We build belt and screw axes for a large manufacturer of packaging machines. It reopens our price every year, so the motor must get cheaper with volume and must not depend on parts only one source can supply. We need a compact AC servo motor with an encoder, for a drive that our customer already uses. We buy 50,000 a year. It is a mid-priced product: cost matters, but a failed axis stops a packing line.

The motor is bolted to a metal plate, often beside other axes. It starts and stops all day and must turn smoothly at low speed. Fitters must be able to replace a damaged lead. The drive handles stopping and overload; no holding brake is needed.

| Item | Target or limit |
|---|---|
| Output | 200 W, 0.64 N m at 3,000 rpm; 1.78 N m peak; 5,000 rpm top speed |
| Drive | 200 V three-phase, 1.6 A rated, 4.9 A peak |
| Encoder | 2,500 pulses a turn; 5 V supply, serial pair |
| Cogging | at most 2 % of rated torque |
| Mounting face | 60 mm square; four 4.5 mm holes on a 70 mm circle; pilot 50 h7, 3 mm high |
| Shaft | 11 h6, ending 30 mm from the face; 4 x 4 x 18 key; M4 end thread |
| Shaft load | 245 N radial at mid-length; 98 N thrust either way |
| Bearing life | 15,000 h at 3,000 rpm under the radial load |
| Environment | 0 to 40 °C; IP65 except at the shaft, with room for an optional seal |
| Body behind the face | at most 90 mm long; cable entries at most 15 mm beyond the square, on one side |
| Mass | at most 1.1 kg with connectors, without leads |
| Connections | flying leads with M23 x 1 connectors, six-pole power and 17-way signal; 60 N pull on a lead |

# The design

**What the numbers ask for**

Rated power is 0.64 N m x 314 rad/s = 201 W. The radial load acts 15 mm ahead of the mounting face. With bearing centres 7.5 and 51 mm behind it, the front bearing carries 245 x 66 / 43.5 = 372 N and the rear one 127 N. Stations below are millimetres behind the mounting face.

**1. An extruded frame between two castings**

A one-piece cast can would save a joint. However, 1.5° of draft over 45 mm leaves 1.2 mm of extra metal to bore out at the deep end. I use a sawn 6063-T6 extrusion, 45 mm long, with A380 die castings for the front flange and rear bracket. Four M3 screws at each end hold them. The frame's corners are cut back, leaving 5.25 mm from each mounting hole's centre to the wall, so a 7 mm M4 head fits.

**2. Twelve wound teeth instead of a slotted ring**

Cogging wants narrow slot mouths, and I choose 0.9 mm. A one-piece ring would have to be wound through those mouths, and a needle carrying 0.46 mm wire is wider than that. I split the stator into twelve T-shaped packs, wind each in the open, close them round a mandrel and cast them in epoxy.

- Each pack has 46 sheets of 0.5 mm M400-50A, 23 mm long.
- Each coil has 80 turns of 0.40 mm copper wire. Four in series make 4 x 0.75 = 3.0 ohms a phase.
- Aramid paper and PBT-GF30 insulators part copper from steel.
- A four-layer FR4 ring joins the coils: one layer a phase, one for the star point.

**3. Eight crowned magnets on the output shaft**

The rotor is 30.3 mm across in a 31 mm bore, a 0.35 mm gap. At rated torque its surface carries 0.64 / 0.01515 = 42 N over 2,190 mm², or 19 kPa. With hot magnets I estimate 0.65 N m at 1.6 A and 1.87 N m at 4.9 A. The crowns and narrow slot mouths should hold cogging near 1.5 %. These figures are to be tested.

At 5,000 rpm each 3.6 g magnet pulls outward with about 13 N. Adhesive holds it, and cured glass tape secures the set: 8 x 13 / 6.28 = 17 N of hoop pull on 0.15 x 23 mm is only 5 MPa.

**4. Holding the stator in a hot frame**

The cast ring is gauged to 55.09 mm and the frame bored to 55. Heating the frame to 180 °C opens it by 55 x 23e-6 x 160 = 0.20 mm, enough to drop the ring in. In service aluminium outgrows steel: at 100 °C the fit loses 55 x 11e-6 x 80 = 0.05 mm of an interference between 0.06 and 0.12. Bedding-in of the two surfaces can use up the last 0.01 mm, so a hot grip at 1.78 N m isn't shown.

The price is paid cold. At 0 °C the tightest fit grows to 0.12 + 55 x 11e-6 x 20 = 0.132 mm. That puts about 0.132 / 55 x 69,000 = 166 MPa of mean hoop stress in the frame, and more at its thin corners, while 6063-T6 is only guaranteed to about 170 MPa. Those corners would yield. Before release the fit must be eased and the ring bonded or keyed to the frame, then worked out again hot and cold, and tested.

**5. Bearings and shaft**

The front bearing is a 6002, located both ways; the rear is a 608 that floats. Locating the 608 instead would put all the thrust through the smaller bearing.

- With a 5.6 kN rating, front bearing life is (5,600 / 372)³ million turns, or 19,000 h at 3,000 rpm.
- The outer ring is clamped between the flange and a DC01 steel retainer. The inner ring sits between a shaft collar and a snap ring.
- A wave washer pushes the 608 forward with 61 N/mm x 0.65 mm = 40 N.
- The C45 shaft sees 22 MPa in bending where its 11 mm end meets the 14 mm seal land: 245 N x 12 mm on that section. Even a notch factor of 5 makes only 110 MPa, against a fatigue limit near 250 MPa.

**6. An encoder that tolerates shaft movement**

Rearward thrust beats the washer and moves the code disc toward its detector, so the gap must be wide. I set it at 0.6 mm. A disc with 2,500 lines on an 11 mm radius has a 0.028 mm pitch, and in 850 nm light its pattern vanishes at pitch² / (2 x wavelength) = 0.45 mm. With 1,250 lines that distance is 1.8 mm. I take 1,250 lines and a detector that gives two pulses a line.

A brass hub carries the glass disc, and a graded shim under it sets the gap. PPS-GF40 holds the LED and board. A controller on the board, not drawn, sends the count over the serial pair.

**7. Two cable entries on one side**

Soldering the leads inside would save plugs, but a damaged lead would then mean opening the motor. Each lead ends in a keyed plug under a cap or cover.

The power cap ends 3 mm ahead of the feedback cap, so a 6.5 mm lead cannot leave between them. It leaves toward the shaft end and has 23 mm to turn before the plane of the mounting face. Beside a wide plate that limits the bend to 23 − 3.25 = 20 mm radius, about three lead diameters, which must be tested.

A screwed clamp grips the power lead, and a crimped ferrule holds the feedback lead. An O-ring squeezed from 1.5 to 1.2 mm seals the encoder cover. Gaskets and grommets seal the caps and leads, and liquid sealant closes the frame's two spigot joints.

**Making it at 50,000 a year**

- Die cast, then turned and drilled: flange and bracket. Draft and 0.5 mm of turning stock are allowed.
- Extruded, sawn, bored and tapped: frame.
- Stamped: stator and rotor sheets, interlocked in the die; retainer; brass balance plates.
- Turned: shaft, then knurled, milled and ground; encoder hub.
- Moulded: insulators, caps, cover, clamp, encoder base and LED holder; NBR grommets and feedback gasket. The power gasket and rating label are die cut.
- Etched: connection board and encoder board.
- Bought: bearings, magnets, wire, encoder optics, seals, screws, plugs, leads and M23 connectors. The bearings, screws and O-ring are standard sizes that can be quoted again each year. The encoder's detector, LED, plug and socket are each one maker's type, and the detector's two-pulse mode must be confirmed with its maker. Before release, a second maker's detector and LED must be proved on a board and disc of their own, and the plug and socket changed for a pair that two makers supply. The model still has the one-maker detector, LED, plug and socket, and lacks the second board and disc.

**Assembly and service**

1. Wind the packs, close the ring, solder the connection board, test and cast.
2. Shrink the frame on. Fit the power socket, solder its tails and screw down the earth lug.
3. Clamp the front bearing in the flange. Build and balance the rotor, then join the two and fit the snap ring.
4. Guide the rotor into the stator. Fit the rear bracket with its washer.
5. Screw on the power cap with its lead.
6. Fit the encoder base, LED, shim and hub. Phase, centre and bond the disc; add the board.
7. Latch the feedback plug, close the cover, terminate the connectors and test. Fit the key and label.

Two screws free the power cap and its plug. Four free the encoder cover, whose spare loop of cores lets it stand 60 mm off while the plug is worked.

**Check against the brief**

| Target | Verdict |
|---|---|
| Torque, speed, current | to be tested; estimates 0.65 and 1.87 N m |
| Encoder | 2,500 pulses by design; firmware and the drive's protocol still to be written |
| Cogging | to be tested; estimate 1.5 % |
| Mounting face and shaft | met as drawn: 60 mm square, 4.5 mm holes on 70 mm, pilot 50 h7 x 3; shaft 11 h6 x 30, key 4 x 4 x 18, M4 |
| Radial load and life | met by calculation, 19,000 h; less with full thrust added |
| Thrust | to be tested; about 0.15 mm of encoder gap should remain at worst |
| 0 to 40 °C at full load | not met as drawn: at the tightest fit the frame's corners would yield, and the hot grip isn't shown; the stator's fit must be changed as in section 4, then tested |
| IP65 | to be tested; the shaft opening has a 27 mm seal seat, left empty |
| Length | met, 81 mm of 90 |
| Cable entries | caps met, 12.7 mm beyond the square of 15; open for the feedback lead, which bows out 22 mm as drawn: the buyer must allow it or its exit must be turned |
| Mass | estimate 0.98 kg, to be weighed |
| Connectors | met, M23 x 1, six-pole and 17-way |
| Lead pull | to be tested |
| No single-source parts | missed: the encoder's detector, LED, plug and socket |
| Cost | not costed; quotes at 50,000 a year are still needed |

Heat is the main risk. At 1.6 A the cold winding loses 3 x 1.6² x 3.0 = 23 W at 12.7 A/mm², or about 30 W at 100 °C, and that heat must pass through resin and frame into the customer's plate. A small bracket will run hotter than a large plate, so the smallest plate that keeps the winding within class F must be worked out and agreed with the buyer.

design.py (build123d, millimetres) builds the pieces and their assembly, and ends with product, the parts list, where each made piece names the folder of its shop programs. Its other words: bodies: what moves as one, the first standing still; joins: how the copies of a body hold; joints: a tree, each at 0 in the pose drawn; cables: drawn only; order: each copy with the way it comes from, and how far; show: about six seconds of the product at work; stands: false if it is held, hung or bolted down; mounted: what a wall, door or bench holds; in_place: wound, tied or threaded where it sits; carries: the load of its use; yearly: how many are made in a year; spec: the ratings, loads, sizes and flows of such a product; drives: what moves each axis; tolerances: datums, sizes and fits that matter, by piece. Part 1 of 3:

FILE: design.py
"""AC servo motor, 200 W, 3000 rpm, 60 mm flange, with a 2500-pulse optical encoder.

A station is a distance behind the mounting face. Pieces on the motor's axis have
z pointing to the rear, x toward the cable caps and y up.
"""
from functools import cache
from math import cos, radians, sin, tan

from build123d import *


# ---- Housing section and stations
SQUARE = 60
HALF = SQUARE / 2
FLAT_HALF, RELIEF_R, EDGE_R = 19.5, 4.5, 1.2
FRAME_AT, BRACKET_AT, COVER_AT = 7.5, 52.5, 57
TIE_RADIUS, TIE_ANGLE = 31, 31.5
TIE_X, TIE_Y = TIE_RADIUS * cos(radians(TIE_ANGLE)), TIE_RADIUS * sin(radians(TIE_ANGLE))
TIES = range(0, 360, 90)
M3, M3_CLEAR, M3_CORE = 3, 3.4, 2.5
STOCK = 0.5  # left on the castings for turning
CAST_DRAFT, CORE_DRAFT, CAST_R = 1.5, 3, 1
CHAMFER = 0.4
PLAY = 0.03  # of the turned spigots

# ---- Front flange, the usual 60 mm servo face: pilot 50 h7, four M4 fixings on a 70 circle
EAR_T, EAR_R = 6.5, 3.5
MOUNT_PCD, MOUNT_D = 70, 4.5
PILOT_D, PILOT_H = 50, 3
SEAL_D, SEAL_FLOOR, SEAL_LEAD, SEAL_STEP, THROAT_D = 27, 1.4, 0.7, 0.5, 18
NOTCH_W, NOTCH_DEPTH = 6.4, 3.6
FRONT_SPIGOT_D, FRONT_SPIGOT_H = 54, 2
FRONT_HUB_D, POCKET_D, POCKET_FLOOR = 37.4, 49.2, 2
RING_RELIEF_D, RING_RELIEF = 28, 0.4  # the shoulder bears on the outer ring only

# ---- Bearings, ISO 15, sealed, with C3 clearance: bore, outside, width
FRONT_BEARING, FRONT_BEARING_AT = (15, 32, 9), 3  # 6002, located
REAR_BEARING, REAR_BEARING_AT = (8, 22, 7), 47.5  # 608, floating
RETAINER_AT = FRONT_BEARING_AT + FRONT_BEARING[2]
HUB_FACE = RETAINER_AT - 0.2  # the narrowest ring of ISO 492 still stands proud, so the retainer clamps it and the disc keeps its gap
RETAINER_D, RETAINER_T, RETAINER_PCD = 48.4, 1.21, 41
RETAINER_SCREWS, RETAINER_BOSS_D = (60, 180, 300), 6.4
RETAINER_TAP, RETAINER_DRILL = 6, 7.2
WAVE_GAP, WAVE_FREE, WAVE_T, WAVE_BORE = 0.85, 1.5, 0.25, 16  # 61 N/mm; 15 to 50 N within the tolerances
SNAP_RING_D, SNAP_GROOVE_D, SNAP_T, SNAP_GROOVE_W = 17, 14.3, 1, 1.1  # DIN 471 groove

# ---- Frame
FRAME_L = BRACKET_AT - FRAME_AT
STATOR_D = 55
TIE_TAP, TIE_DRILL = 7.5, 9.5
WINDOW_AT, WINDOW_W, WINDOW_L = 49.1, 2.6, 10  # takes the nose of the power socket
EARTH_AT, EARTH_Y = 45, -10.3  # the lug's teeth bite through the anodising
LABEL_L, LABEL_W, LABEL_T = 36, 26, 0.1

# ---- Rear bracket, z = 0 on its rear face
BRACKET_T = COVER_AT - BRACKET_AT
REAR_SPIGOT_H, REAR_POCKET_D, REAR_WEB = 1.5, 50.4, 2.4
REAR_HUB_D, REAR_HUB_H, REAR_THROAT_D = 27.4, 10, 9
WASHER_SEAT = REAR_BEARING_AT + REAR_BEARING[2] + WAVE_GAP - COVER_AT
COVER_BORE, COVER_SPIGOT_H, COVER_PLAY = 53, 4.4, 0.2
O_RING, O_GROOVE_D, O_GROOVE_AT, O_GROOVE_W = (50, 1.5), 50.6, 1, 2
BASE_SEAT_D, BASE_PCD, BASE_SCREWS, BASE_BOSS_D = 47, 39, (90, 270), 6.4

# ---- Stator: 12 interlocked packs, 80 turns of 0.40 wire on each, cast in resin
TEETH, SHEETS, SHEET_T = 12, 46, 0.5
TOOTH_PITCH = 360 / TEETH
TOOTH_ANGLES = [TOOTH_PITCH * (k + 0.5) for k in range(TEETH)]
STACK_AT, STACK_L = 20, SHEETS * SHEET_T
STACK_END = STACK_AT + STACK_L
BORE_D, SHRINK = 31, 0.09  # the cast ring's outside is gauged to +-0.02, and the frame is shrunk on at 180 C
TOOTH_W, TIP_R, YOKE_R, SLOT_MOUTH, SLOT_R = 4.8, 16.3, 24, 0.9, 0.3
TONGUE_AT, TONGUE_R = 26.2, 0.55
DIMPLE_D, DIMPLE_H, DIMPLE_PRESS, TOOTH_DIMPLES = 1, 0.3, 0.02, [(18.5, 0), (23.4, 0)]
PEG_AT, PEG_HOLE, PEG_D, PEG_L = 25.7, 1.5, 1.4, 1.5
LINER_T, LINER_OVER = 0.18, 0.5
SADDLE_H, COIL_R, COIL_BUILD, COIL_GAP = 1, 0.5, 2.9, 0.2  # seven layers have room for 88 turns, 0.46 over the enamel
INSULATOR_H, CHEEK_H, INSULATOR_R, RESIN_H = 4.2, 3.1, 26.9, 4.5
INNER_CHEEK_W, INNER_CHEEK_H, OUTER_CHEEK_W, STANDOFF = 7.2, 3, 11.2, (2, 2.4)
PIN_D, PIN_PLAY, PIN_L, PIN_X, PIN_Y, PIN_DEPTH, WIRE_D = 1, 0.1, 4.4, 25.3, 2.7, 1.7, 0.4
PIN_AT, LINK_BOARD_AT = STACK_END + CHEEK_H - PIN_DEPTH, STACK_END + INSULATOR_H
LINK_BOARD_D, LINK_BOARD_BORE, LINK_BOARD_T, PIN_HOLE = 54, BORE_D + 0.2, 1, 1.4
PHASE_PIN_R, PHASE_ANGLES, PHASE_PIN_AT = 17.8, (-TOOTH_PITCH, 0, TOOTH_PITCH), LINK_BOARD_AT - 0.4  # over the gaps between coils

# ---- Shaft: 11 h6 with a DIN 6885 key 4 x 4 and an M4 end thread
SHAFT_D, SHAFT_L, SHAFT_FILLET, SHAFT_CHAMFER = 11, 30, 0.5, 0.5
SEAL_LAND_D, SEAT_AT = 14, 1
KEY_W, KEY_L, KEYWAY_DEPTH, KEY_PRESS, KEY_ANGLE = 4, 18, 2.5, 0.02, -35
END_THREAD, END_CORE, END_TAP, END_DRILL, END_MOUTH = 4, 3.3, 8, 10.5, 5
COLLAR_D, CORE_SEAT_D, SHOULDER_D, NECK_D, STUB_D, STUB_AT, SHAFT_END = 18, 14, 10.5, 7.8, 6, 60, 67
BEARING_PRESS = 0.003  # the middle of the seats' limits, just under k5
KNURL_PRESS = 0.02  # of the core seat as turned; the knurl's crests rise above it and bite into the pack
RELIEF_W, COLLAR_RELIEF_W, RELIEF_DEPTH = 1.1, 0.6, 0.2
STUB_TAP, STUB_DRILL, STUB_MOUTH = 6.5, 8.5, 3.8  # M3, for the encoder hub

# ---- Rotor: 8 crowned magnets under glass tape; the crown and the slot mouths hold cogging to 1.5 %
POLES, CORE_D, MAGNET_T, MAGNET_W, CROWN_R, WRAP_T = 8, 24.8, 2.6, 8.4, 9, 0.15
RIB_W, RIB_H, CORE_DIMPLE_R = 1.1, 0.5, 9.7
PLATE_D, PLATE_T = 27, 1.52
COLLAR_END = STACK_AT - PLATE_T

# ---- Encoder, heights above the bracket's rear face
BASE_T, BASE_PLAY, BASE_BORE, BASE_GATE_X = 2, 0.2, 12, 23
CRUSH_R, CRUSH, CRUSH_ANGLES = 0.6, 0.03, (60, 180, 300)  # ribs that centre the base in the bracket
POST_R, POST_D, POST_ANGLES = 19.5, 4.4, (50, 145, 310)
DOWEL_R, DOWEL_HOLE, DOWEL_PLAY, DOWEL_FOOT, DOWEL_ANGLES = 20.8, 2.1, 0.06, 2.9, (195, 15)  # they place the board by a hole and a slot
PT_D, PT_PILOT, PT_CLEAR, PT_L, PT_DEPTH = 2, 1.6, 2.2, 6, 5.5  # thread-forming screws
TRACK_R, DISC_D, DISC_T, DISC_Z, DISC_GAP = 11, 26, 0.7, 9.5, 0.6  # the gap takes the shaft's end play under thrust
DISC_PLAY = 0.4  # on the hub, so that its track can be centred within 0.005 on the running shaft
MASK_W, MASK_T, DETECTOR_W, DETECTOR_T = 4, 0.3, 5, 0.9
BOARD_Z = DISC_Z + DISC_T + DISC_GAP + MASK_T + DETECTOR_T
BOARD_D, BOARD_BORE, BOARD_T = 46, 13, 1.2
SHIM_D, SHIM_T = 12, 0.3  # 0.1 to 0.5, picked by the height of the disc's seat below the posts
HUB_Z = STUB_AT + SHIM_T - COVER_AT
HUB_D, HUB_SEAT, REGISTER_D, REGISTER_L, HUB_WASHER = 14, DISC_Z - HUB_Z, 11, 1.1, (9, 0.8)
HUB_L = HUB_SEAT + REGISTER_L
DUST_BORE, DUST_WALL, DUST_GAP = 28, 1.2, 0.3
HOLDER_PEG_R, HOLDER_PEG_D, HOLDER_PEGS, HOLDER_EAR_D, HOLDER_EAR_T = 16.6, 1.5, (35, 215), 3.6, 1.4
LED_D, LED_RIM, LED_RIM_T, LED_H, LED_Z, LED_LEG, LED_WIRE, LED_PITCH = 4.7, 5.4, 0.3, 5.2, 3.8, 1, 0.45, 2.54  # TO-46
LED_SEAT_Z, LED_SEAT_H, LED_SEAT_W = LED_Z + LED_RIM_T - BASE_T, 2, 6.8
LED_PAD_R, LED_PAD_HOLE, GUIDE_L, GUIDE_W, GUIDE_HOLE = 16.5, 0.85, 4, 6, 1
SOCKET_AT, SOCKET_SIZE, PLUG_SIZE = (16, -3), (4.1, 9.5, 4.25), (5.7, 7.5, 3.2)  # JST GH, five ways
LOOP_R, LOOP_Z = 18.5, 16.4  # the cores' service loop, which lets the cover stand 60 mm off while the plug is worked

# ---- Encoder cover
COVER_HALF, COVER_FLAT_HALF, COVER_H, COVER_ROOF, COVER_EDGE = 29.6, 19.2, 21, 2.5, 1
COVER_DRAFT, HEAD_ROOM = 0.7, 3.4
COVER_WINDOW, COVER_WINDOW_Z = (9, 8), 11.8  # passes the encoder plug
BOSS_SIZE, BOSS_Z, LEDGE_SIZE, LEDGE_Y = (6.8, 4), 10.1, (5, 2.4), 5.5
GROOVE_W, GROOVE_DEPTH = 1.6, 1.6  # holds the feedback gasket and takes the cap's tongue

# ---- Cable caps: x toward the shaft end, z away from the motor
CAP_DRAFT, GASKET_T, GASKET_GAP = 1, 1.5, 1.15
BEAD_W, BEAD_T, BEAD_R, SEALING_WASHER = 1.1, 1.45, 0.35, (3.8, 0.3)
LEAD_D, GROMMET_D, GROMMET_L, GROMMET_RIM, GROMMET_RIM_T, SQUEEZE = 6.5, 8, 1.6, 9.4, 1, 0.1
FERRULE_D, FERRULE_L, FERRULE_FLANGE = 7.4, 4.6, (9, 11.7, 0.6)
FERRULE_AT = 1.5 * SQUEEZE - GROMMET_RIM_T  # its flange presses the grommet's rim
POWER_AT = 35.5  # station of the cap's screws
POWER_FRONT, POWER_BACK, POWER_HALF, POWER_H, POWER_WALL, POWER_R = 12.5, -20, 17.6, 12.7, 1.6, 1.2
POWER_EAVE, POWER_TOP_HALF, POWER_TOP_BACK, POWER_BACK_EAVE = 8, 15.2, -11.3, 7
POWER_SCREW_Y, POWER_SEAT, POWER_NOTCH, POWER_LEAD_Z = 12.9, 4, 6.2, 6.2
POWER_RIM, SKIRT_W, GASKET_WEB, GASKET_PLAY, GASKET_BACK = 2.3, 0.9, 3, 0.1, -18  # the skirt lands on the frame, round the gasket
SEAL_WALL_X, SKIRT_RELIEF = -15.1, 0.3  # a cross wall seals on the frame, and the cap stands clear of the cast bracket
LIMITER_D, LIMITER_BORE, LIMITER_PRESS = 4.4, 3.3, 0.08  # brass sleeves take the screws' force
CLAMP_X, CLAMP_SIZE, CLAMP_WALL, CLAMP_SCREW_Y, CLAMP_BITE, CAP_RIB = 6.2, (5.6, 17.4, 2), 1.35, 6.4, 0.4, 1.2
POWER_SOCKET, POWER_PLUG_H, POWER_MOUTH, POWER_PITCH = (6.5, 14, 5), 3.2, (4.9, 12.4, 3), 3  # they mate as the cap goes on
FEEDBACK_FRONT, FEEDBACK_PEAK, FEEDBACK_BACK = -1.5, -14.4, -24  # from the cover's rim
FEEDBACK_H, FEEDBACK_HALF, FEEDBACK_WALL, FEEDBACK_LIP = 11, 11.5, 1.3, 7.5
FRONT_SLOPE, BACK_SLOPE, PANEL_SIZE, PANEL_DEPTH = 27, 30, (5, 12), 0.2
FEEDBACK_LEAD_X, FEEDBACK_SCREW_Y = -8.2, 8
FEEDBACK_SEAL, FEEDBACK_LIFT = -19, 0.1  # rear edge of its tongue; its rim stands clear of the cover

# ---- M23 x 1 couplers: mouth, heading, rise, roll
MOUTH_D, MOUTH_BORE, COUPLER_THREAD, SHELL_L, INSERT_D, INSERT_AT = 21.7, 19.6, 23, 18, 17.4, 11
SLEEVE_D, SLEEVE_END, SLEEVE_FLATS, COUPLER_L, NUT_END_D, SHELL_END = 25.6, 39, 23, 58, 21.6, 30
POWER_COUPLER = ((-21, -46, 86.6), 104.5, -6.5, -9)
FEEDBACK_COUPLER = ((-46.8, -65.5, 65.3), 104, 9, -93)
POWER_PIN, POWER_PIN_R, SIGNAL_PIN, SIGNAL_PIN_R, PIN_TIP = 2, 4.7, 1, 5.8, 3
POWER_PINS, EARTH_PIN, SIGNAL_PINS = range(0, 360, 60), 240, (75, 105, 255, 285)
GLAND_AT = SLEEVE_END + 7
SLEEVE_THREAD, INSERT_RIM = 22, 0.6  # the sleeve screws on the shell, which holds the insert by a rim

# ---- Leads, from cap to coupler
JACKET_BORE, POWER_JACKET_END, FEEDBACK_JACKET_END = 4.7, -8, -6
POWER_CORE, POWER_TAIL, SIGNAL_CORE = 1.9, 1.4, 0.8
POWER_LOOP = [(-12, -36, 33), (-2, -35, 40), (5.5, -30.5, 49), (6.5, -22, 58.5), (1.5, -12.5, 65), (-16, 7, 68.5), (-38, 22, 70), (-61, 32.5, 63),
              (-70, 37.5, 36), (-68.5, 46.5, 25.5), (-64.5, 60, 25.5), (-62, 68.5, 37), (-62, 65, 51), (-55, 42, 69.5)]
FEEDBACK_LOOP = [(-57, -47, 33), (-51, -48.5, 42), (-52.5, -44, 51), (-60.5, -38, 55), (-68.5, -34, 60), (-77, -28, 65.5), (-86, -22, 65.5), (-96, -19.5, 59),
                 (-104, -19, 35.5), (-100.5, -7, 11.5), (-108, 19, 4), (-126, 41, 16), (-129, 52, 44), (-104, 47, 65), (-80, 26.5, 71.5)]
LUG_T, LUG_REACH, LUG_BARREL, LUG_ANGLE, EARTH_WASHERS = 0.8, 7.5, 3, 45, (6, 1.2)

UP = (Align.CENTER, Align.CENTER, Align.MIN)
DOWN = (Align.CENTER, Align.CENTER, Align.MAX)


# ---------------------------------------------------------------- places and sketches
def polar(radius, angle):
    return radius * cos(radians(angle)), radius * sin(radians(angle))


def level(z):
    return Plane.XY.offset(z)


def station(s, turn=0):
    """On the motor's axis, s behind the mounting face."""
    return Plane((-s, 0, HALF), (0, -1, 0), (-1, 0, 0)).location * Rot(0, 0, turn)


def tie_places(side=1):
    """The four tie screws; side -1 gives the cover screws across each corner."""
    return [Rot(0, 0, turn) * Pos(TIE_X, side * TIE_Y) for turn in TIES]


def coupler_place(mouth, heading, rise, roll):
    axis = Vector(*polar(cos(radians(rise)), heading), sin(radians(rise)))
    return Plane(mouth, polar(1, heading + 90), axis).location * Rot(0, 0, roll)


FLIP = Rot(180, 0, 0)
POWER_SEAT_PLACE = Plane((-POWER_AT, -HALF, HALF), (1, 0, 0), (0, -1, 0)).location
POWER_FACE = Pos(POWER_FRONT - POWER_LEAD_Z * tan(radians(CAP_DRAFT)), 0, POWER_LEAD_Z) * Rot(0, 90, 0)
POWER_SOCKET_X = POWER_AT - WINDOW_AT + (POWER_SOCKET[0] - WINDOW_W) / 2
CAP_ON_COVER = Pos(COVER_HALF, 0, 0) * Rot(0, 90 - COVER_DRAFT, 0)
SLOPE = Pos(FEEDBACK_LEAD_X, 0, FEEDBACK_H - (FEEDBACK_LEAD_X - FEEDBACK_PEAK) * tan(radians(FRONT_SLOPE))) * Rot(0, FRONT_SLOPE, 0)
BOSS_TOP = CAP_ON_COVER * SLOPE * Pos(0, 0, -FEEDBACK_WALL)


def housing_section(half=HALF, flat=FLAT_HALF):
    """A square with its corners relieved for the fixing screws."""
    with BuildSketch() as section:
        Rectangle(2 * half, 2 * flat)
        Rectangle(2 * flat, 2 * half)
        fillet(section.vertices().filter_by(lambda v: max(abs(v.X), abs(v.Y)) > half - 0.01), EDGE_R)
        fillet(section.vertices().filter_by(lambda v: max(abs(v.X), abs(v.Y)) < flat + 0.01), RELIEF_R)
    return section.sketch


def housing_block(height, angle, half=HALF, flat=FLAT_HALF):
    """That section with draft, largest at z = 0."""
    with BuildPart() as block:
        extrude(housing_section(half, flat), height)
        draft(block.faces().filter_by(Plane.XY, reverse=True), Plane.XY, angle)
    return block.part


def half_section(points):
    """A turned outline of (radius, z) points; a third number rounds that corner."""
    with BuildSketch(Plane.XZ) as section:
        Polygon(*[p[:2] for p in points], align=None)
        for r, z, radius in (p for p in points if len(p) == 3):
            fillet(section.vertices().sort_by_distance((r, z, 0))[0], radius)
    return section.sketch


@cache
def blind_hole(d, depth, thread=None, thread_depth=0):
    """Going down from z = 0, with the drill's 118 degree point."""
    mouth = [(thread / 2, 0), (thread / 2, -thread_depth), (d / 2, -thread_depth)] if thread else [(d / 2, 0)]
    with BuildPart() as hole:
        revolve(half_section([(0, 0), *mouth, (d / 2, -depth), (0, -depth - 0.3 * d)]))
    return hole.part


def ring(outside, bore, height):
    with BuildPart() as part:
        Cylinder(outside / 2, height, align=UP)
        Hole(bore / 2)
    return part.part


def taper(height, angle):
    return height * tan(radians(angle))


# ---------------------------------------------------------------- housing
FLANGE_FACE = [(PILOT_D / 2 - CHAMFER, -PILOT_H), (PILOT_D / 2, CHAMFER - PILOT_H), (PILOT_D / 2, 0), (0.72 * SQUARE, 0)]
FLANGE_RECESS = [(SEAL_D / 2 + SEAL_LEAD, -PILOT_H), (SEAL_D / 2, SEAL_LEAD - PILOT_H), (SEAL_D / 2, SEAL_FLOOR - SEAL_STEP),
                 (SEAL_D / 2 - SEAL_STEP, SEAL_FLOOR - SEAL_STEP), (SEAL_D / 2 - SEAL_STEP, SEAL_FLOOR), (THROAT_D / 2, SEAL_FLOOR)]
FLANGE_SEAT = [(FRONT_BEARING[1] / 2 + CHAMFER, HUB_FACE), (FRONT_BEARING[1] / 2, HUB_FACE - CHAMFER),
               (FRONT_BEARING[1] / 2, FRONT_BEARING_AT), (RING_RELIEF_D / 2, FRONT_BEARING_AT),
               (RING_RELIEF_D / 2, FRONT_BEARING_AT - RING_RELIEF), (THROAT_D / 2, FRONT_BEARING_AT - RING_RELIEF)]
FLANGE_SPIGOT = [(RETAINER_D / 2, HUB_FACE), (RETAINER_D / 2, FRAME_AT + FRONT_SPIGOT_H),
                 ((FRONT_SPIGOT_D - PLAY) / 2 - CHAMFER, FRAME_AT + FRONT_SPIGOT_H),
                 ((FRONT_SPIGOT_D - PLAY) / 2, FRAME_AT + FRONT_SPIGOT_H - CHAMFER),
                 ((FRONT_SPIGOT_D - PLAY) / 2, FRAME_AT), (0.72 * SQUARE, FRAME_AT)]


@cache
def front_flange_casting():
    """As it leaves the die, which parts behind the ears."""
    rim_top, hub_top, pilot_top = FRAME_AT + FRONT_SPIGOT_H + STOCK, HUB_FACE + STOCK, -PILOT_H - STOCK
    spigot_r, seat_r, throat_r = FRONT_SPIGOT_D / 2 + STOCK, FRONT_BEARING[1] / 2 - STOCK, THROAT_D / 2 - STOCK
    with BuildPart() as casting:
        with BuildSketch(level(EAR_T)):
            RectangleRounded(SQUARE, SQUARE, EAR_R)
        extrude(amount=-EAR_T - STOCK, taper=CAST_DRAFT)
        with Locations((0, 0, EAR_T)):
            add(housing_block(FRAME_AT + STOCK - EAR_T, CAST_DRAFT))
        Cylinder(PILOT_D / 2 - 0.1, 3 * FRAME_AT, mode=Mode.SUBTRACT)
        # pilot, seal recess, bearing hub, cored pocket and spigot
        revolve(half_section([
            (spigot_r, -STOCK), (PILOT_D / 2 + STOCK + 0.1, -STOCK, CAST_R), (PILOT_D / 2 + STOCK - 0.1, pilot_top),
            (SEAL_D / 2 - STOCK + 0.2, pilot_top), (SEAL_D / 2 - STOCK - 0.1, SEAL_FLOOR - STOCK, CAST_R),
            (throat_r, SEAL_FLOOR - STOCK), (throat_r + 0.2, FRONT_BEARING_AT + 0.3),
            (seat_r - 0.3, FRONT_BEARING_AT + 0.3, CAST_R), (seat_r + 0.2, hub_top), (FRONT_HUB_D / 2, hub_top),
            (FRONT_HUB_D / 2 + taper(hub_top - POCKET_FLOOR, CORE_DRAFT), POCKET_FLOOR, CAST_R),
            (POCKET_D / 2 - taper(rim_top - POCKET_FLOOR, CORE_DRAFT), POCKET_FLOOR, CAST_R), (POCKET_D / 2, rim_top),
            (spigot_r - 0.1, rim_top), (spigot_r, FRAME_AT + STOCK)]))
        # bosses for the bearing retainer, tied to the spigot
        for angle in RETAINER_SCREWS:
            with BuildSketch(level(hub_top)):
                with Locations(polar(RETAINER_PCD / 2, angle)):
                    Circle(RETAINER_BOSS_D / 2)
            extrude(amount=POCKET_FLOOR - 1 - hub_top, taper=-CORE_DRAFT)
            with BuildSketch(level(rim_top)):
                with Locations(polar(POCKET_D / 2 - 1, angle)):
                    Rectangle(4, RETAINER_BOSS_D - 1, rotation=angle)
            extrude(amount=POCKET_FLOOR - 1 - rim_top, taper=-CORE_DRAFT)
        # notches that sink the tie screws' heads
        with BuildSketch(level(NOTCH_DEPTH)):
            with Locations(tie_places()):
                SlotCenterPoint((5, 0), (0, 0), NOTCH_W)
        extrude(amount=-NOTCH_DEPTH - 2 * STOCK, taper=-CORE_DRAFT, mode=Mode.SUBTRACT)
    return casting.part


def make_front_flange():
    with BuildPart() as flange:
        add(front_flange_casting())
        outline = FLANGE_FACE[::-1] + FLANGE_RECESS + FLANGE_SEAT[::-1] + FLANGE_SPIGOT
        revolve(half_section(outline), mode=Mode.INTERSECT)
        with PolarLocations(MOUNT_PCD / 2, 4, 45):
            Hole(MOUNT_D / 2)
        with Locations(tie_places()):
            Hole(M3_CLEAR / 2)
        with Locations([(*polar(RETAINER_PCD / 2, angle), HUB_FACE) for angle in RETAINER_SCREWS]):
            add(blind_hole(M3_CORE, RETAINER_DRILL, M3, RETAINER_TAP), mode=Mode.SUBTRACT)
    return flange.part


FRAME_BORE = [(STATOR_D / 2 + CHAMFER, FRAME_L), (STATOR_D / 2, FRAME_L - CHAMFER), (STATOR_D / 2, STACK_AT - FRAME_AT),
              (FRONT_SPIGOT_D / 2, STACK_AT - FRAME_AT), (FRONT_SPIGOT_D / 2, CHAMFER), (FRONT_SPIGOT_D / 2 + CHAMFER, 0)]
FRAME_SIDE_HOLES = [(POWER_SCREW_Y, POWER_AT - FRAME_AT), (-POWER_SCREW_Y, POWER_AT - FRAME_AT), (EARTH_Y, EARTH_AT - FRAME_AT)]


def make_frame():
    with BuildPart() as frame:
        extrude(housing_section(), FRAME_L)
        revolve(half_section([(0, FRAME_L), *FRAME_BORE, (0, 0)]), mode=Mode.SUBTRACT)
        with Locations([place * end for place in tie_places() for end in (FLIP, Pos(0, 0, FRAME_L))]):
            add(blind_hole(M3_CORE, TIE_DRILL, M3, TIE_TAP), mode=Mode.SUBTRACT)
        # under the power cap: its two screws, the earth screw and the window
        with BuildSketch(Plane.YZ):
            with Locations(FRAME_SIDE_HOLES):
                Circle(M3 / 2)
            with Locations((0, WINDOW_AT - FRAME_AT)):
                SlotOverall(WINDOW_L, WINDOW_W)
        extrude(amount=HALF, mode=Mode.SUBTRACT)
    return frame.part


COVER_SPIGOT_R = (COVER_BORE - COVER_PLAY) / 2
BRACKET_SPIGOT = [((STATOR_D - PLAY) / 2 - CHAMFER, -BRACKET_T - REAR_SPIGOT_H), ((STATOR_D - PLAY) / 2, CHAMFER - BRACKET_T - REAR_SPIGOT_H),
                  ((STATOR_D - PLAY) / 2, -BRACKET_T), (0.62 * SQUARE, -BRACKET_T)]
BRACKET_SEAT = [(REAR_BEARING[1] / 2 + CHAMFER, -REAR_HUB_H), (REAR_BEARING[1] / 2 + 0.01, CHAMFER - REAR_HUB_H),
                (REAR_BEARING[1] / 2 + 0.01, WASHER_SEAT), (REAR_THROAT_D / 2, WASHER_SEAT)]
BRACKET_RECESS = [(BASE_SEAT_D / 2 + CHAMFER, COVER_SPIGOT_H), (BASE_SEAT_D / 2, COVER_SPIGOT_H - CHAMFER), (BASE_SEAT_D / 2, 0), (REAR_THROAT_D / 2, 0)]
BRACKET_BACK = [(COVER_SPIGOT_R - CHAMFER, COVER_SPIGOT_H), (COVER_SPIGOT_R, COVER_SPIGOT_H - CHAMFER), (COVER_SPIGOT_R, 0), (0.62 * SQUARE, 0)]


@cache
def rear_bracket_casting():
    """As it leaves the die, which parts at the face toward the frame."""
    face, rim_top, hub_top, back_top = -BRACKET_T - STOCK, -BRACKET_T - REAR_SPIGOT_H - STOCK, -REAR_HUB_H - STOCK, COVER_SPIGOT_H + STOCK
    spigot_r, seat_r, throat_r = STATOR_D / 2 + STOCK, REAR_BEARING[1] / 2 - STOCK, REAR_THROAT_D / 2 - STOCK
    with BuildPart() as casting:
        with Locations((0, 0, face)):
            add(housing_block(STOCK - face, CAST_DRAFT))
        Cylinder(STATOR_D / 2, 3 * BRACKET_T, mode=Mode.SUBTRACT)
        # both spigots, the web and the bearing hub
        revolve(half_section([
            (spigot_r, face), (spigot_r - 0.1, rim_top), (REAR_POCKET_D / 2, rim_top),
            (REAR_POCKET_D / 2 - taper(-rim_top - REAR_WEB, CORE_DRAFT + 1), -REAR_WEB, CAST_R),
            (REAR_HUB_D / 2 + taper(-hub_top - REAR_WEB, CORE_DRAFT), -REAR_WEB, CAST_R), (REAR_HUB_D / 2, hub_top),
            (seat_r + 0.2, hub_top), (seat_r - 0.3, WASHER_SEAT - STOCK, CAST_R), (throat_r + 0.2, WASHER_SEAT - STOCK),
            (throat_r, STOCK), (BASE_SEAT_D / 2 - STOCK - 0.2, STOCK, CAST_R), (BASE_SEAT_D / 2 - STOCK + 0.1, back_top),
            (COVER_SPIGOT_R + STOCK - 0.1, back_top), (COVER_SPIGOT_R + STOCK + 0.1, STOCK, CAST_R), (spigot_r, STOCK)]))
        # bosses for the encoder base
        with BuildSketch(level(-BRACKET_T)):
            with Locations([polar(BASE_PCD / 2, angle) for angle in BASE_SCREWS]):
                Circle(BASE_BOSS_D / 2)
        extrude(amount=BRACKET_T - 1, taper=-2 * CORE_DRAFT)
    return casting.part


def make_rear_bracket():
    with BuildPart() as bracket:
        add(rear_bracket_casting())
        clear_r = REAR_HUB_D / 2 + 1
        outline = [(clear_r, -REAR_HUB_H), *BRACKET_SEAT, *BRACKET_RECESS[::-1], *BRACKET_BACK, *BRACKET_SPIGOT[::-1], (clear_r, BRACKET_SPIGOT[0][1])]
        revolve(half_section(outline), mode=Mode.INTERSECT)
        with Locations((0, 0, O_GROOVE_AT)):
            add(ring(COVER_BORE + 1, O_GROOVE_D, O_GROOVE_W), mode=Mode.SUBTRACT)
        with Locations(tie_places()):
            Hole(M3_CLEAR / 2)
        with Locations(*tie_places(-1), *[polar(BASE_PCD / 2, angle) for angle in BASE_SCREWS]):
            Hole(M3 / 2)
    return bracket.part


def make_bearing_retainer():
    with BuildPart() as retainer:
        with BuildSketch():
            Circle(RETAINER_D / 2)
            Circle(RING_RELIEF_D / 2, mode=Mode.SUBTRACT)
            with Locations([polar(RETAINER_PCD / 2, angle) for angle in RETAINER_SCREWS]):
                Circle(M3_CLEAR / 2, mode=Mode.SUBTRACT)
        extrude(amount=RETAINER_T)
    return retainer.part


def make_rating_label():
    with BuildPart() as label:
        with BuildSketch():
            RectangleRounded(LABEL_L, LABEL_W, 1.5)
        extrude(amount=LABEL_T)
    return label.part


# ---------------------------------------------------------------- stator
def sector_y(x, gap=0):
    """Half the width of one segment at x, less a gap to its neighbour."""
    return taper(x, TOOTH_PITCH / 2) - gap / cos(radians(TOOTH_PITCH / 2))


TOOTH_SIDE = [(BORE_D / 2 - 1, sector_y(BORE_D / 2 - 1, SLOT_MOUTH / 2)), (TIP_R, sector_y(TIP_R, SLOT_MOUTH / 2)), (TIP_R, TOOTH_W / 2),
              (YOKE_R, TOOTH_W / 2), (YOKE_R, sector_y(YOKE_R)), (HALF, sector_y(HALF))]
TOOTH_OUTLINE = [(x, -y) for x, y in TOOTH_SIDE] + TOOTH_SIDE[::-1]
COIL_INNER, COIL_OUTER, COIL_FLOOR = TIP_R + LINER_T, YOKE_R - LINER_T, TOOTH_W / 2 + LINER_T
COIL_FULL = (COIL_FLOOR + COIL_BUILD - sector_y(0, COIL_GAP)) / tan(radians(TOOTH_PITCH / 2))
COIL_BUILDS = [(COIL_INNER, sector_y(COIL_INNER, COIL_GAP) - COIL_FLOOR), (COIL_FULL, COIL_BUILD), (COIL_OUTER, COIL_BUILD)]


def pack_sheet(outline, dimples, last):
    """The die presses each sheet's half-sheared pegs into the pits of the next; the last sheet of a pack is pierced instead."""
    with BuildPart() as sheet:
        extrude(outline, SHEET_T)
        with Locations(dimples):
            Cylinder((DIMPLE_D - DIMPLE_PRESS) / 2, SHEET_T if last else DIMPLE_H, align=UP, mode=Mode.SUBTRACT)
        if not last:
            with Locations([(x, y, SHEET_T) for x, y in dimples]):
                Cylinder(DIMPLE_D / 2, DIMPLE_H, align=UP)
    return sheet.part


def make_stator_lamination(last=False):
    """One T: the tooth points along -x to the motor's axis, a tongue keys it to the next."""
    with BuildSketch() as outline:
        Polygon(*TOOTH_OUTLINE, align=None)
        Circle((STATOR_D + SHRINK) / 2, mode=Mode.INTERSECT)
        Circle(BORE_D / 2, mode=Mode.SUBTRACT)
        fillet(outline.vertices().filter_by(lambda v: v.X < YOKE_R + 0.01 and abs(v.Y) < TOOTH_W), SLOT_R)
        with Locations(polar(TONGUE_AT, TOOTH_PITCH / 2)):
            Circle(TONGUE_R)
        with Locations(polar(TONGUE_AT, -TOOTH_PITCH / 2)):
            Circle(TONGUE_R + 0.02, mode=Mode.SUBTRACT)
        with Locations((PEG_AT, 0)):
            Circle(PEG_HOLE / 2, mode=Mode.SUBTRACT)
    return pack_sheet(outline.sketch, TOOTH_DIMPLES, last)


def make_stator_end_lamination():
    return make_stator_lamination(last=True)


def make_tooth_insulator():
    """Stands on either end of a segment: a saddle between two cheeks."""
    with BuildPart() as insulator:
        with Locations(((TIP_R + YOKE_R) / 2, 0)):
            Box(YOKE_R - TIP_R + 1, TOOTH_W, SADDLE_H, align=UP)
        fillet(insulator.edges().filter_by(Axis.X).group_by(Axis.Z)[-1], COIL_R)
        with BuildSketch():
            with Locations((TIP_R, 0)):
                Rectangle(2, INNER_CHEEK_W, align=(Align.MAX, Align.CENTER))
            Circle(BORE_D / 2, mode=Mode.SUBTRACT)
        extrude(amount=INNER_CHEEK_H)
        with BuildSketch():
            Circle(INSULATOR_R)
            with Locations((YOKE_R, 0)):
                Rectangle(HALF, OUTER_CHEEK_W, align=(Align.MIN, Align.CENTER), mode=Mode.INTERSECT)
        extrude(amount=CHEEK_H, taper=CAP_DRAFT)
        with Locations((PIN_X, 0, CHEEK_H)):
            Box(*STANDOFF, INSULATOR_H - CHEEK_H, align=UP)
        with Locations((PIN_X, PIN_Y, CHEEK_H), (PIN_X, -PIN_Y, CHEEK_H)):
            Cylinder((PIN_D + PIN_PLAY) / 2, PIN_DEPTH, align=DOWN, mode=Mode.SUBTRACT)
        with Locations((PEG_AT, 0)):
            Cylinder(PEG_D / 2, PEG_L, align=DOWN)
        chamfer(insulator.edges().group_by(Axis.Z)[0], 0.2)
    return insulator.part


def make_slot_liner():
    """Insulating paper right round one side of the coil; z = 0 is the middle of the stack."""
    # its two flaps are folded over the wound coil and lap there; they are drawn closed
    with BuildSketch() as coil_side:
        Polygon((COIL_INNER, COIL_FLOOR), (COIL_OUTER, COIL_FLOOR), *[(x, COIL_FLOOR + build) for x, build in COIL_BUILDS[::-1]], align=None)
        fillet(coil_side.vertices().group_by(Axis.Y)[0], SLOT_R / 2)
    with BuildPart() as liner:
        with BuildSketch():
            offset(coil_side.sketch, LINER_T)
            add(coil_side.sketch, mode=Mode.SUBTRACT)
        extrude(amount=STACK_L / 2 + LINER_OVER, both=True)
    return liner.part


def make_end_liner():
    """Insulating paper between the frame and the pins and pads; z = 0 at the stack's rear end."""
    # the strip's lapped ends are drawn as a closed ring
    with BuildPart() as liner:
        add(ring(STATOR_D, STATOR_D - 2 * LINER_T, BRACKET_AT - REAR_SPIGOT_H - STACK_END - 0.1))
        with BuildSketch(Plane.YZ):
            with Locations((0, WINDOW_AT - STACK_END)):
                SlotOverall(WINDOW_L - 3, WINDOW_W - 0.6)
        extrude(amount=HALF, mode=Mode.SUBTRACT)
    return liner.part


@cache
def make_coil():
    """The winding of one tooth, with both ends wrapped round the terminal pins."""
    width, length = 2 * COIL_FLOOR, STACK_L + 2 * SADDLE_H
    with BuildPart() as coil:
        for x, build in COIL_BUILDS:
            with BuildSketch(Plane.YZ.offset(x)):
                RectangleRounded(width + 2 * build, length + 2 * build, COIL_R + build)
        loft(ruled=True)
        with BuildSketch(Plane.YZ):
            RectangleRounded(width, length, COIL_R)
        extrude(amount=HALF, mode=Mode.SUBTRACT)
        chamfer(coil.edges().filter_by(lambda e: abs(e.center().Y) < width / 2 + 0.01 and abs(e.center().Z) < length / 2 + 0.01
                                       and not COIL_INNER + 0.01 < e.center().X < COIL_OUTER - 0.01), LINER_T)
        with BuildSketch(level(STACK_L / 2 + CHEEK_H)):
            with Locations((PIN_X, PIN_Y), (PIN_X, -PIN_Y)):
                Circle(PIN_D / 2 + WIRE_D)
                Rectangle(PIN_X - COIL_OUTER + 0.5, WIRE_D, align=(Align.MAX, Align.CENTER))
                Circle(PIN_D / 2, mode=Mode.SUBTRACT)
        extrude(amount=WIRE_D)
    return coil.part


def make_terminal_pin():
    with BuildPart() as pin:
        Cylinder(PIN_D / 2, PIN_L, align=UP)
    return pin.part


COIL_PINS = [(Rot(0, 0, angle) * Pos(PIN_X, side * PIN_Y)).position for angle in TOOTH_ANGLES for side in (-1, 1)]
PHASE_PINS = [Vector(polar(PHASE_PIN_R, angle)) for angle in PHASE_ANGLES]


def make_connection_board():
    with BuildPart() as board:
        with BuildSketch():
            Circle(LINK_BOARD_D / 2)
            Circle(LINK_BOARD_BORE / 2, mode=Mode.SUBTRACT)
            with Locations(COIL_PINS + PHASE_PINS):
                Circle(PIN_HOLE / 2, mode=Mode.SUBTRACT)
        extrude(amount=LINK_BOARD_T)
    return board.part


def wound_segment_room():
    """What one segment takes up in the resin; z = 0 is the middle of the stack."""
    # the resin also fills the crevices between steel, paper, insulator and wire
    with BuildPart() as room:
        with BuildSketch():
            Polygon(*TOOTH_OUTLINE, align=None)
            with Locations((YOKE_R, 0)):
                Rectangle(HALF - YOKE_R, 2 * sector_y(HALF), align=(Align.MIN, Align.CENTER))
        extrude(amount=STACK_L / 2, both=True)
        with Locations(((TIP_R + YOKE_R) / 2, 0)):
            Box(YOKE_R - TIP_R, 2 * (COIL_FLOOR + COIL_BUILD + LINER_T), STACK_L + 2 * LINER_OVER)
            Box(YOKE_R - TIP_R, 2 * (COIL_FLOOR + COIL_R), STACK_L + 2 * (SADDLE_H + COIL_R))
        with Locations((TIP_R, 0)):
            Box(2, INNER_CHEEK_W, STACK_L + 2 * INNER_CHEEK_H, align=(Align.MAX, Align.CENTER, Align.CENTER))
        with Locations((YOKE_R, 0)):
            Box(HALF - YOKE_R, OUTER_CHEEK_W, STACK_L + 2 * CHEEK_H, align=(Align.MIN, Align.CENTER, Align.CENTER))
        with Locations((PIN_X, 0)):
            Box(*STANDOFF, STACK_L + 2 * INSULATOR_H)
        add(make_coil())
        with Locations((PIN_X, PIN_Y), (PIN_X, -PIN_Y)):
            Cylinder(PIN_D / 2, STACK_L, align=UP)
    return room.part


def make_stator_resin():
    """Cast in vacuum round a mandrel, up to the board: it buries the coils and makes one round ring of the segments."""
    with BuildPart() as resin:
        with Locations((0, 0, -STACK_L / 2 - RESIN_H)):
            add(ring(2 * INSULATOR_R, BORE_D, RESIN_H + STACK_L + INSULATOR_H))
        room = wound_segment_room()
        with Locations([Rot(0, 0, angle) for angle in TOOTH_ANGLES]):
            add(room, mode=Mode.SUBTRACT)
        with Locations([pin + (0, 0, PHASE_PIN_AT - STACK_AT - STACK_L / 2) for pin in PHASE_PINS]):
            Cylinder(PIN_D / 2, PIN_L, align=UP, mode=Mode.SUBTRACT)
    return resin.part


# ---------------------------------------------------------------- rotor
FRONT_SEAT_R, REAR_SEAT_R = (FRONT_BEARING[0] + BEARING_PRESS) / 2, (REAR_BEARING[0] + BEARING_PRESS) / 2
STUB_R, KNURL_R = (STUB_D - 0.02) / 2, (CORE_SEAT_D + KNURL_PRESS) / 2
KNURL_END, NECK_AT = STACK_END + PLATE_T + 1, REAR_BEARING_AT + REAR_BEARING[2] + STOCK
SHAFT_FRONT = [(SHAFT_D / 2 - SHAFT_CHAMFER, -SHAFT_L), (SHAFT_D / 2, SHAFT_CHAMFER - SHAFT_L), (SHAFT_D / 2, -PILOT_H, SHAFT_FILLET),
               (SEAL_LAND_D / 2 - CHAMFER, -PILOT_H), (SEAL_LAND_D / 2, CHAMFER - PILOT_H), (SEAL_LAND_D / 2, SEAT_AT - STOCK),
               (FRONT_SEAT_R, SEAT_AT), (FRONT_SEAT_R, RETAINER_AT), (COLLAR_D / 2, RETAINER_AT)]
SHAFT_REAR = [(STUB_R - CHAMFER, SHAFT_END), (STUB_R, SHAFT_END - CHAMFER), (STUB_R, STUB_AT), (NECK_D / 2, STUB_AT), (NECK_D / 2, NECK_AT),
              (REAR_SEAT_R, NECK_AT - CHAMFER), (REAR_SEAT_R, REAR_BEARING_AT), (SHOULDER_D / 2, REAR_BEARING_AT), (SHOULDER_D / 2, KNURL_END),
              (KNURL_R - CHAMFER, KNURL_END), (KNURL_R, KNURL_END - 2 * CHAMFER), (KNURL_R, COLLAR_END), (COLLAR_D / 2, COLLAR_END)]
# root diameter, station, width: the snap ring's groove and a relief at each shoulder that a part seats on
SHAFT_GROOVES = [(SNAP_GROOVE_D, FRONT_BEARING_AT - SNAP_GROOVE_W, SNAP_GROOVE_W), (FRONT_BEARING[0] - 2 * RELIEF_DEPTH, RETAINER_AT - RELIEF_W, RELIEF_W),
                 (CORE_SEAT_D - 2 * RELIEF_DEPTH, COLLAR_END, COLLAR_RELIEF_W), (REAR_BEARING[0] - 2 * RELIEF_DEPTH, REAR_BEARING_AT, RELIEF_W),
                 (STUB_D - 2 * RELIEF_DEPTH, STUB_AT, RELIEF_W)]


def key_outline(width):
    """Round at its inner end, square at the shaft's end."""
    with BuildSketch(Plane.YZ.offset(SHAFT_D / 2 - KEYWAY_DEPTH)) as outline:
        with Locations((0, -SHAFT_L)):
            SlotOverall(2 * (KEY_L + SHAFT_CHAMFER), width, rotation=90)
    return outline.sketch


def make_shaft():
    with BuildPart() as shaft:
        revolve(half_section([(0, -SHAFT_L), *SHAFT_FRONT, *SHAFT_REAR[::-1], (0, SHAFT_END)]))
        for root, at, width in SHAFT_GROOVES:
            with Locations((0, 0, at)):
                add(ring(COLLAR_D, root, width), mode=Mode.SUBTRACT)
        with Locations(Pos(0, 0, -SHAFT_L) * FLIP):
            add(blind_hole(END_CORE, END_DRILL, END_THREAD, END_TAP), mode=Mode.SUBTRACT)
            Cone(0, END_MOUTH / 2, END_MOUTH / 2 / tan(radians(30)), align=DOWN, mode=Mode.SUBTRACT)
        with Locations((0, 0, SHAFT_END)):
            add(blind_hole(M3_CORE, STUB_DRILL, M3, STUB_TAP), mode=Mode.SUBTRACT)
            Cone(0, STUB_MOUTH / 2, STUB_MOUTH / 2 / tan(radians(30)), align=DOWN, mode=Mode.SUBTRACT)
        extrude(key_outline(KEY_W - KEY_PRESS), KEY_W, mode=Mode.SUBTRACT)  # P9
    return shaft.part


def make_key():
    with BuildPart() as key:
        extrude(key_outline(KEY_W), KEY_W)
        split(bisect_by=level(SHAFT_CHAMFER - SHAFT_L))
        chamfer(key.faces().sort_by(Axis.X)[-1].edges(), 0.2)
    return key.part


CORE_DIMPLES = [polar(CORE_DIMPLE_R, angle) for angle in range(0, 360, 90)]


def make_rotor_lamination(last=False):
    with BuildSketch() as outline:
        Circle(CORE_D / 2)
        with PolarLocations(CORE_D / 2, POLES, 180 / POLES):  # ribs that space the magnets
            RectangleRounded(2 * RIB_H, RIB_W, 0.25)
        Circle(CORE_SEAT_D / 2, mode=Mode.SUBTRACT)
    return pack_sheet(outline.sketch, CORE_DIMPLES, last)


def make_rotor_end_lamination():
    return make_rotor_lamination(last=True)


def make_balance_plate():
    return ring(PLATE_D, CORE_SEAT_D, PLATE_T)


def magnet_section():
    with BuildSketch() as section:
        with Locations((CORE_D / 2 + MAGNET_T - CROWN_R, 0)):
            Circle(CROWN_R)
            Rectangle(CROWN_R + 1, MAGNET_W, align=(Align.MIN, Align.CENTER), mode=Mode.INTERSECT)
        Circle(CORE_D / 2 + 0.02, mode=Mode.SUBTRACT)
    return section.sketch


def make_magnet():
    with BuildPart() as magnet:
        extrude(magnet_section(), STACK_L)
    return magnet.part


def make_magnet_wrap():
    """Glass tape, turned round once it is cured; its resin fills the hollows between the crowns."""
    with BuildPart() as wrap:
        with BuildSketch():
            Circle(CORE_D / 2 + MAGNET_T + WRAP_T)
            Circle(PLATE_D / 2, mode=Mode.SUBTRACT)
            section = magnet_section()
            with PolarLocations(0, POLES):
                add(section, mode=Mode.SUBTRACT)
        extrude(amount=STACK_L)
    return wrap.part


def ball_row(bearing, shoulder, play=0):
    with BuildPart() as row:
        with Locations((0, 0, bearing[2] / 2)):
            Torus(shoulder / 2, bearing[2] / 7 + play)
    return row.part


def make_inner_ring(bearing, shoulder):
    with BuildPart() as inner:
        add(ring(shoulder, bearing[0], bearing[2]))
        add(ball_row(bearing, shoulder))
    return inner.part


def make_outer_ring(bearing, shoulder):
    with BuildPart() as outer:
        add(ring(bearing[1], shoulder + 0.6, bearing[2]))
        chamfer(outer.edges().filter_by(GeomType.CIRCLE).group_by(SortBy.RADIUS)[-1], 0.3)
        add(ball_row(bearing, shoulder, PLAY), mode=Mode.SUBTRACT)
    return outer.part


def make_snap_ring():
    with BuildPart() as snap:
        add(ring(SNAP_RING_D, SNAP_GROOVE_D, SNAP_T))
        with Locations((-SNAP_GROOVE_D / 2, 0)):
            Box(5, 1.5, 3 * SNAP_T, mode=Mode.SUBTRACT)
    return snap.part


def make_wave_washer():
    """Three waves, drawn at their free height."""
    rims = [Edge.make_spline([Vector(*polar(d / 2, angle), (WAVE_FREE - WAVE_T) / 2 * cos(radians(3 * angle)) - WAVE_T / 2) for angle in range(0, 360, 15)], periodic=True)
            for d in (WAVE_BORE, REAR_BEARING[1] - 0.5)]
    with BuildPart() as washer:
        add(Solid.extrude(Face.make_surface_from_curves(*rims), (0, 0, WAVE_T)))
    return washer.part


# ---------------------------------------------------------------- encoder
POSTS = [polar(POST_R, angle) for angle in POST_ANGLES]

HOLDER_FEET = [polar(HOLDER_PEG_R, angle) for angle in HOLDER_PEGS]
DOWELS = [polar(DOWEL_R, angle) for angle in DOWEL_ANGLES]
LED_PADS = [(-LED_PAD_R, side * LED_PITCH / 2) for side in (1, -1)]


def make_encoder_hub():
    """The screw in the shaft's end clamps it on its shim against the shoulder, at any angle."""
    with BuildPart() as hub:
        revolve(half_section([(STUB_D / 2, 0), (HUB_D / 2 - CHAMFER, 0), (HUB_D / 2, CHAMFER), (HUB_D / 2, HUB_SEAT), (REGISTER_D / 2, HUB_SEAT),
                              (REGISTER_D / 2, HUB_L), (STUB_D / 2, HUB_L)]))
    return hub.part


def make_code_disc():
    return ring(DISC_D, REGISTER_D + DISC_PLAY, DISC_T)


def make_encoder_base():
    with BuildPart() as base:
        with BuildSketch():
            Circle((BASE_SEAT_D - BASE_PLAY) / 2)
            with Locations([polar(BASE_SEAT_D / 2 + CRUSH - CRUSH_R, angle) for angle in CRUSH_ANGLES]):
                Circle(CRUSH_R)
            Circle(BASE_BORE / 2, mode=Mode.SUBTRACT)
            with Locations((BASE_GATE_X + 1, 0)):  # a flat keeps the gate's scar off the pilot
                Rectangle(2, BASE_BORE, mode=Mode.SUBTRACT)
            with Locations([polar(BASE_PCD / 2, angle) for angle in BASE_SCREWS]):
                Circle(M3_CLEAR / 2, mode=Mode.SUBTRACT)
            with Locations(HOLDER_FEET):
                Circle(HOLDER_PEG_D / 2, mode=Mode.SUBTRACT)
        extrude(amount=BASE_T)
        with BuildSketch(level(BOARD_Z)):
            with Locations(POSTS):
                Circle(POST_D / 2)
        extrude(amount=BASE_T - BOARD_Z, taper=-CAP_DRAFT)
        with Locations([(*dowel, BASE_T) for dowel in DOWELS]):
            Cone(DOWEL_FOOT / 2 + taper(BOARD_Z - BASE_T, CAP_DRAFT), DOWEL_FOOT / 2, BOARD_Z - BASE_T - DUST_GAP, align=UP)
            Cylinder((DOWEL_HOLE - DOWEL_PLAY) / 2, BOARD_Z + BOARD_T + 1 - BASE_T, align=UP)
        chamfer(base.edges().group_by(Axis.Z)[-1], 0.5)
        with Locations([(*post, BOARD_Z) for post in POSTS]):
            Cone(PT_PILOT / 2 - 0.05, PT_PILOT / 2 + 0.05, PT_DEPTH, align=DOWN, mode=Mode.SUBTRACT)
        with Locations(POSTS):  # cored from below
            Cone(1.2, 1, BOARD_Z - PT_DEPTH - 1.2, align=UP, mode=Mode.SUBTRACT)
    return base.part


def make_led_holder():
    """A ring wall against dust, with the LED's seat under the disc and a guide that leads its legs into the board; z = 0 on the base."""
    height = BOARD_Z - DUST_GAP - BASE_T
    lean = taper(height, CAP_DRAFT)
    with BuildPart() as holder:
        revolve(half_section([(DUST_BORE / 2 - lean, 0), (DUST_BORE / 2 + DUST_WALL + lean, 0), (DUST_BORE / 2 + DUST_WALL, height), (DUST_BORE / 2, height)]))
        with BuildSketch():
            with Locations(HOLDER_FEET):
                Circle(HOLDER_EAR_D / 2 + 0.3)
        extrude(amount=HOLDER_EAR_T)
        with Locations(HOLDER_FEET):
            Cylinder((HOLDER_PEG_D - BASE_PLAY) / 2, BASE_T - 0.3, align=DOWN)
        chamfer(holder.edges().group_by(Axis.Z)[0], 0.3)
        with BuildSketch(level(LED_SEAT_Z)):
            SlotCenterPoint((-DUST_BORE / 2, 0), (-TRACK_R, 0), LED_SEAT_W)
            Circle(DUST_BORE / 2 + DUST_WALL / 2, mode=Mode.INTERSECT)
        extrude(amount=LED_SEAT_H)
        with BuildSketch(level(height)):
            with Locations((-LED_PAD_R, 0)):
                RectangleRounded(GUIDE_L, GUIDE_W - 0.6, 0.5)
        extrude(amount=LED_SEAT_Z - height, taper=-CAP_DRAFT)
        with Locations([(x + (GUIDE_HOLE - LED_WIRE) / 2, y, LED_SEAT_Z) for x, y in LED_PADS]):  # each leg leans on its hole's outer side
            Cone(GUIDE_HOLE / 2 + 0.15, GUIDE_HOLE / 2, height - LED_SEAT_Z, align=UP, mode=Mode.SUBTRACT)
        with Locations((-TRACK_R, 0)):
            Hole((LED_D + BASE_PLAY / 2) / 2)
        with Locations((-DUST_BORE / 2, 0)):  # way out for the LED's legs
            Box(4, GUIDE_W, LED_SEAT_Z, align=UP, mode=Mode.SUBTRACT)
    return holder.part


def make_led():
    """A point source behind a collimating lens; it comes with its legs formed."""
    can, reach, top = LED_H - 1.2, TRACK_R - LED_PAD_R, BOARD_Z + BOARD_T + 0.5 - LED_Z
    with BuildPart() as led:
        revolve(half_section([(0, 0), (LED_RIM / 2, 0), (LED_RIM / 2, LED_RIM_T), (LED_D / 2, LED_RIM_T), (LED_D / 2, can), (LED_D / 2 - 0.3, can),
                              (LED_D / 2 - 0.3, LED_H, 1.1), (0, LED_H)]))
        for _, y in LED_PADS:
            with BuildLine() as leg:
                FilletPolyline((0, y, 0), (0, y, -LED_LEG), (reach, y, -LED_LEG), (reach, y, top), radius=0.6)
            with BuildSketch():
                with Locations((0, y)):
                    Circle(LED_WIRE / 2)
            sweep(path=leg.wire())
    return led.part


def make_encoder_board():
    with BuildPart() as board:
        with BuildSketch():
            Circle(BOARD_D / 2)
            Circle(BOARD_BORE / 2, mode=Mode.SUBTRACT)
            with Locations(DOWELS[0]):
                Circle(DOWEL_HOLE / 2, mode=Mode.SUBTRACT)
            SlotCenterPoint(polar(BOARD_D / 2, DOWEL_ANGLES[1]), polar(DOWEL_R - 0.3, DOWEL_ANGLES[1]), DOWEL_HOLE, mode=Mode.SUBTRACT)
            with Locations(POSTS):
                Circle(PT_CLEAR / 2, mode=Mode.SUBTRACT)
            with Locations(LED_PADS):
                Circle(LED_PAD_HOLE / 2, mode=Mode.SUBTRACT)
        extrude(amount=BOARD_T)
    return board.part


def make_chip(width, thickness):
    with BuildPart() as chip:
        Box(width, width, thickness, align=DOWN)
    return chip.part


def make_encoder_socket():
    """Its mouth looks along +x; a rib on the plug keys it."""
    with BuildPart() as socket:
        Box(*SOCKET_SIZE, align=UP)
        with Locations((1 - SOCKET_SIZE[0] / 2, 0, SOCKET_SIZE[2] / 2)):
            add(make_encoder_plug(-0.04), mode=Mode.SUBTRACT)
    return socket.part


def make_encoder_plug(over=0):
    length, width, height = PLUG_SIZE
    with BuildPart() as plug:
        Box(length, width + over, height - 0.6, align=(Align.MIN, Align.CENTER, Align.CENTER))
        Box(length, width / 3, height / 2, align=(Align.MIN, Align.CENTER, Align.MIN))
    return plug.part


# ---------------------------------------------------------------- cover and caps
@cache
def cover_skin():
    with BuildPart() as skin:
        add(housing_block(COVER_H, COVER_DRAFT, COVER_HALF, COVER_FLAT_HALF))
        fillet(skin.faces().sort_by(Axis.Z)[-1].edges(), COVER_EDGE - 0.2)
    return skin.part


@cache
def cover_room():
    # the hollow, with a lead-in for the O-ring
    height = COVER_H - COVER_ROOF
    with BuildPart() as room:
        revolve(half_section([(0, 0), (COVER_BORE / 2 + CHAMFER, 0), (COVER_BORE / 2, 2 * CHAMFER), (COVER_BORE / 2 - taper(height, COVER_DRAFT), height, 1), (0, height)]))
    return room.part


def feedback_seal_outline(width, corner=0):
    """A frame of that width, under the middle of the feedback cap's walls"""
    length, breadth = FEEDBACK_FRONT - FEEDBACK_SEAL - FEEDBACK_WALL, 2 * FEEDBACK_HALF - FEEDBACK_WALL
    with BuildSketch() as outline:
        with Locations(((FEEDBACK_FRONT + FEEDBACK_SEAL) / 2, 0)):
            RectangleRounded(length + width, breadth + width, 0.8 + (width - FEEDBACK_WALL) / 2)
            Rectangle(length - width, breadth - width, mode=Mode.SUBTRACT)
        if corner:
            fillet(outline.face().inner_wires()[0].vertices(), corner)
    return outline.sketch


def cover_bosses():
    # they rise to the feedback cap's slope and take its screws; the ferrule's flange lies between them, on their ledges
    with BuildPart() as bosses:
        for size, y, top in ((LEDGE_SIZE, LEDGE_Y, FERRULE_AT - FERRULE_FLANGE[2]), (BOSS_SIZE, FEEDBACK_SCREW_Y, 0)):
            with BuildSketch(Plane(CAP_ON_COVER).offset(-0.5)):
                with Locations((-BOSS_Z, y), (-BOSS_Z, -y)):
                    RectangleRounded(*size, 0.6)
            extrude(amount=FEEDBACK_H, taper=CAP_DRAFT)
            split(bisect_by=Plane(BOSS_TOP).offset(top), keep=Keep.BOTTOM)
    return bosses.part
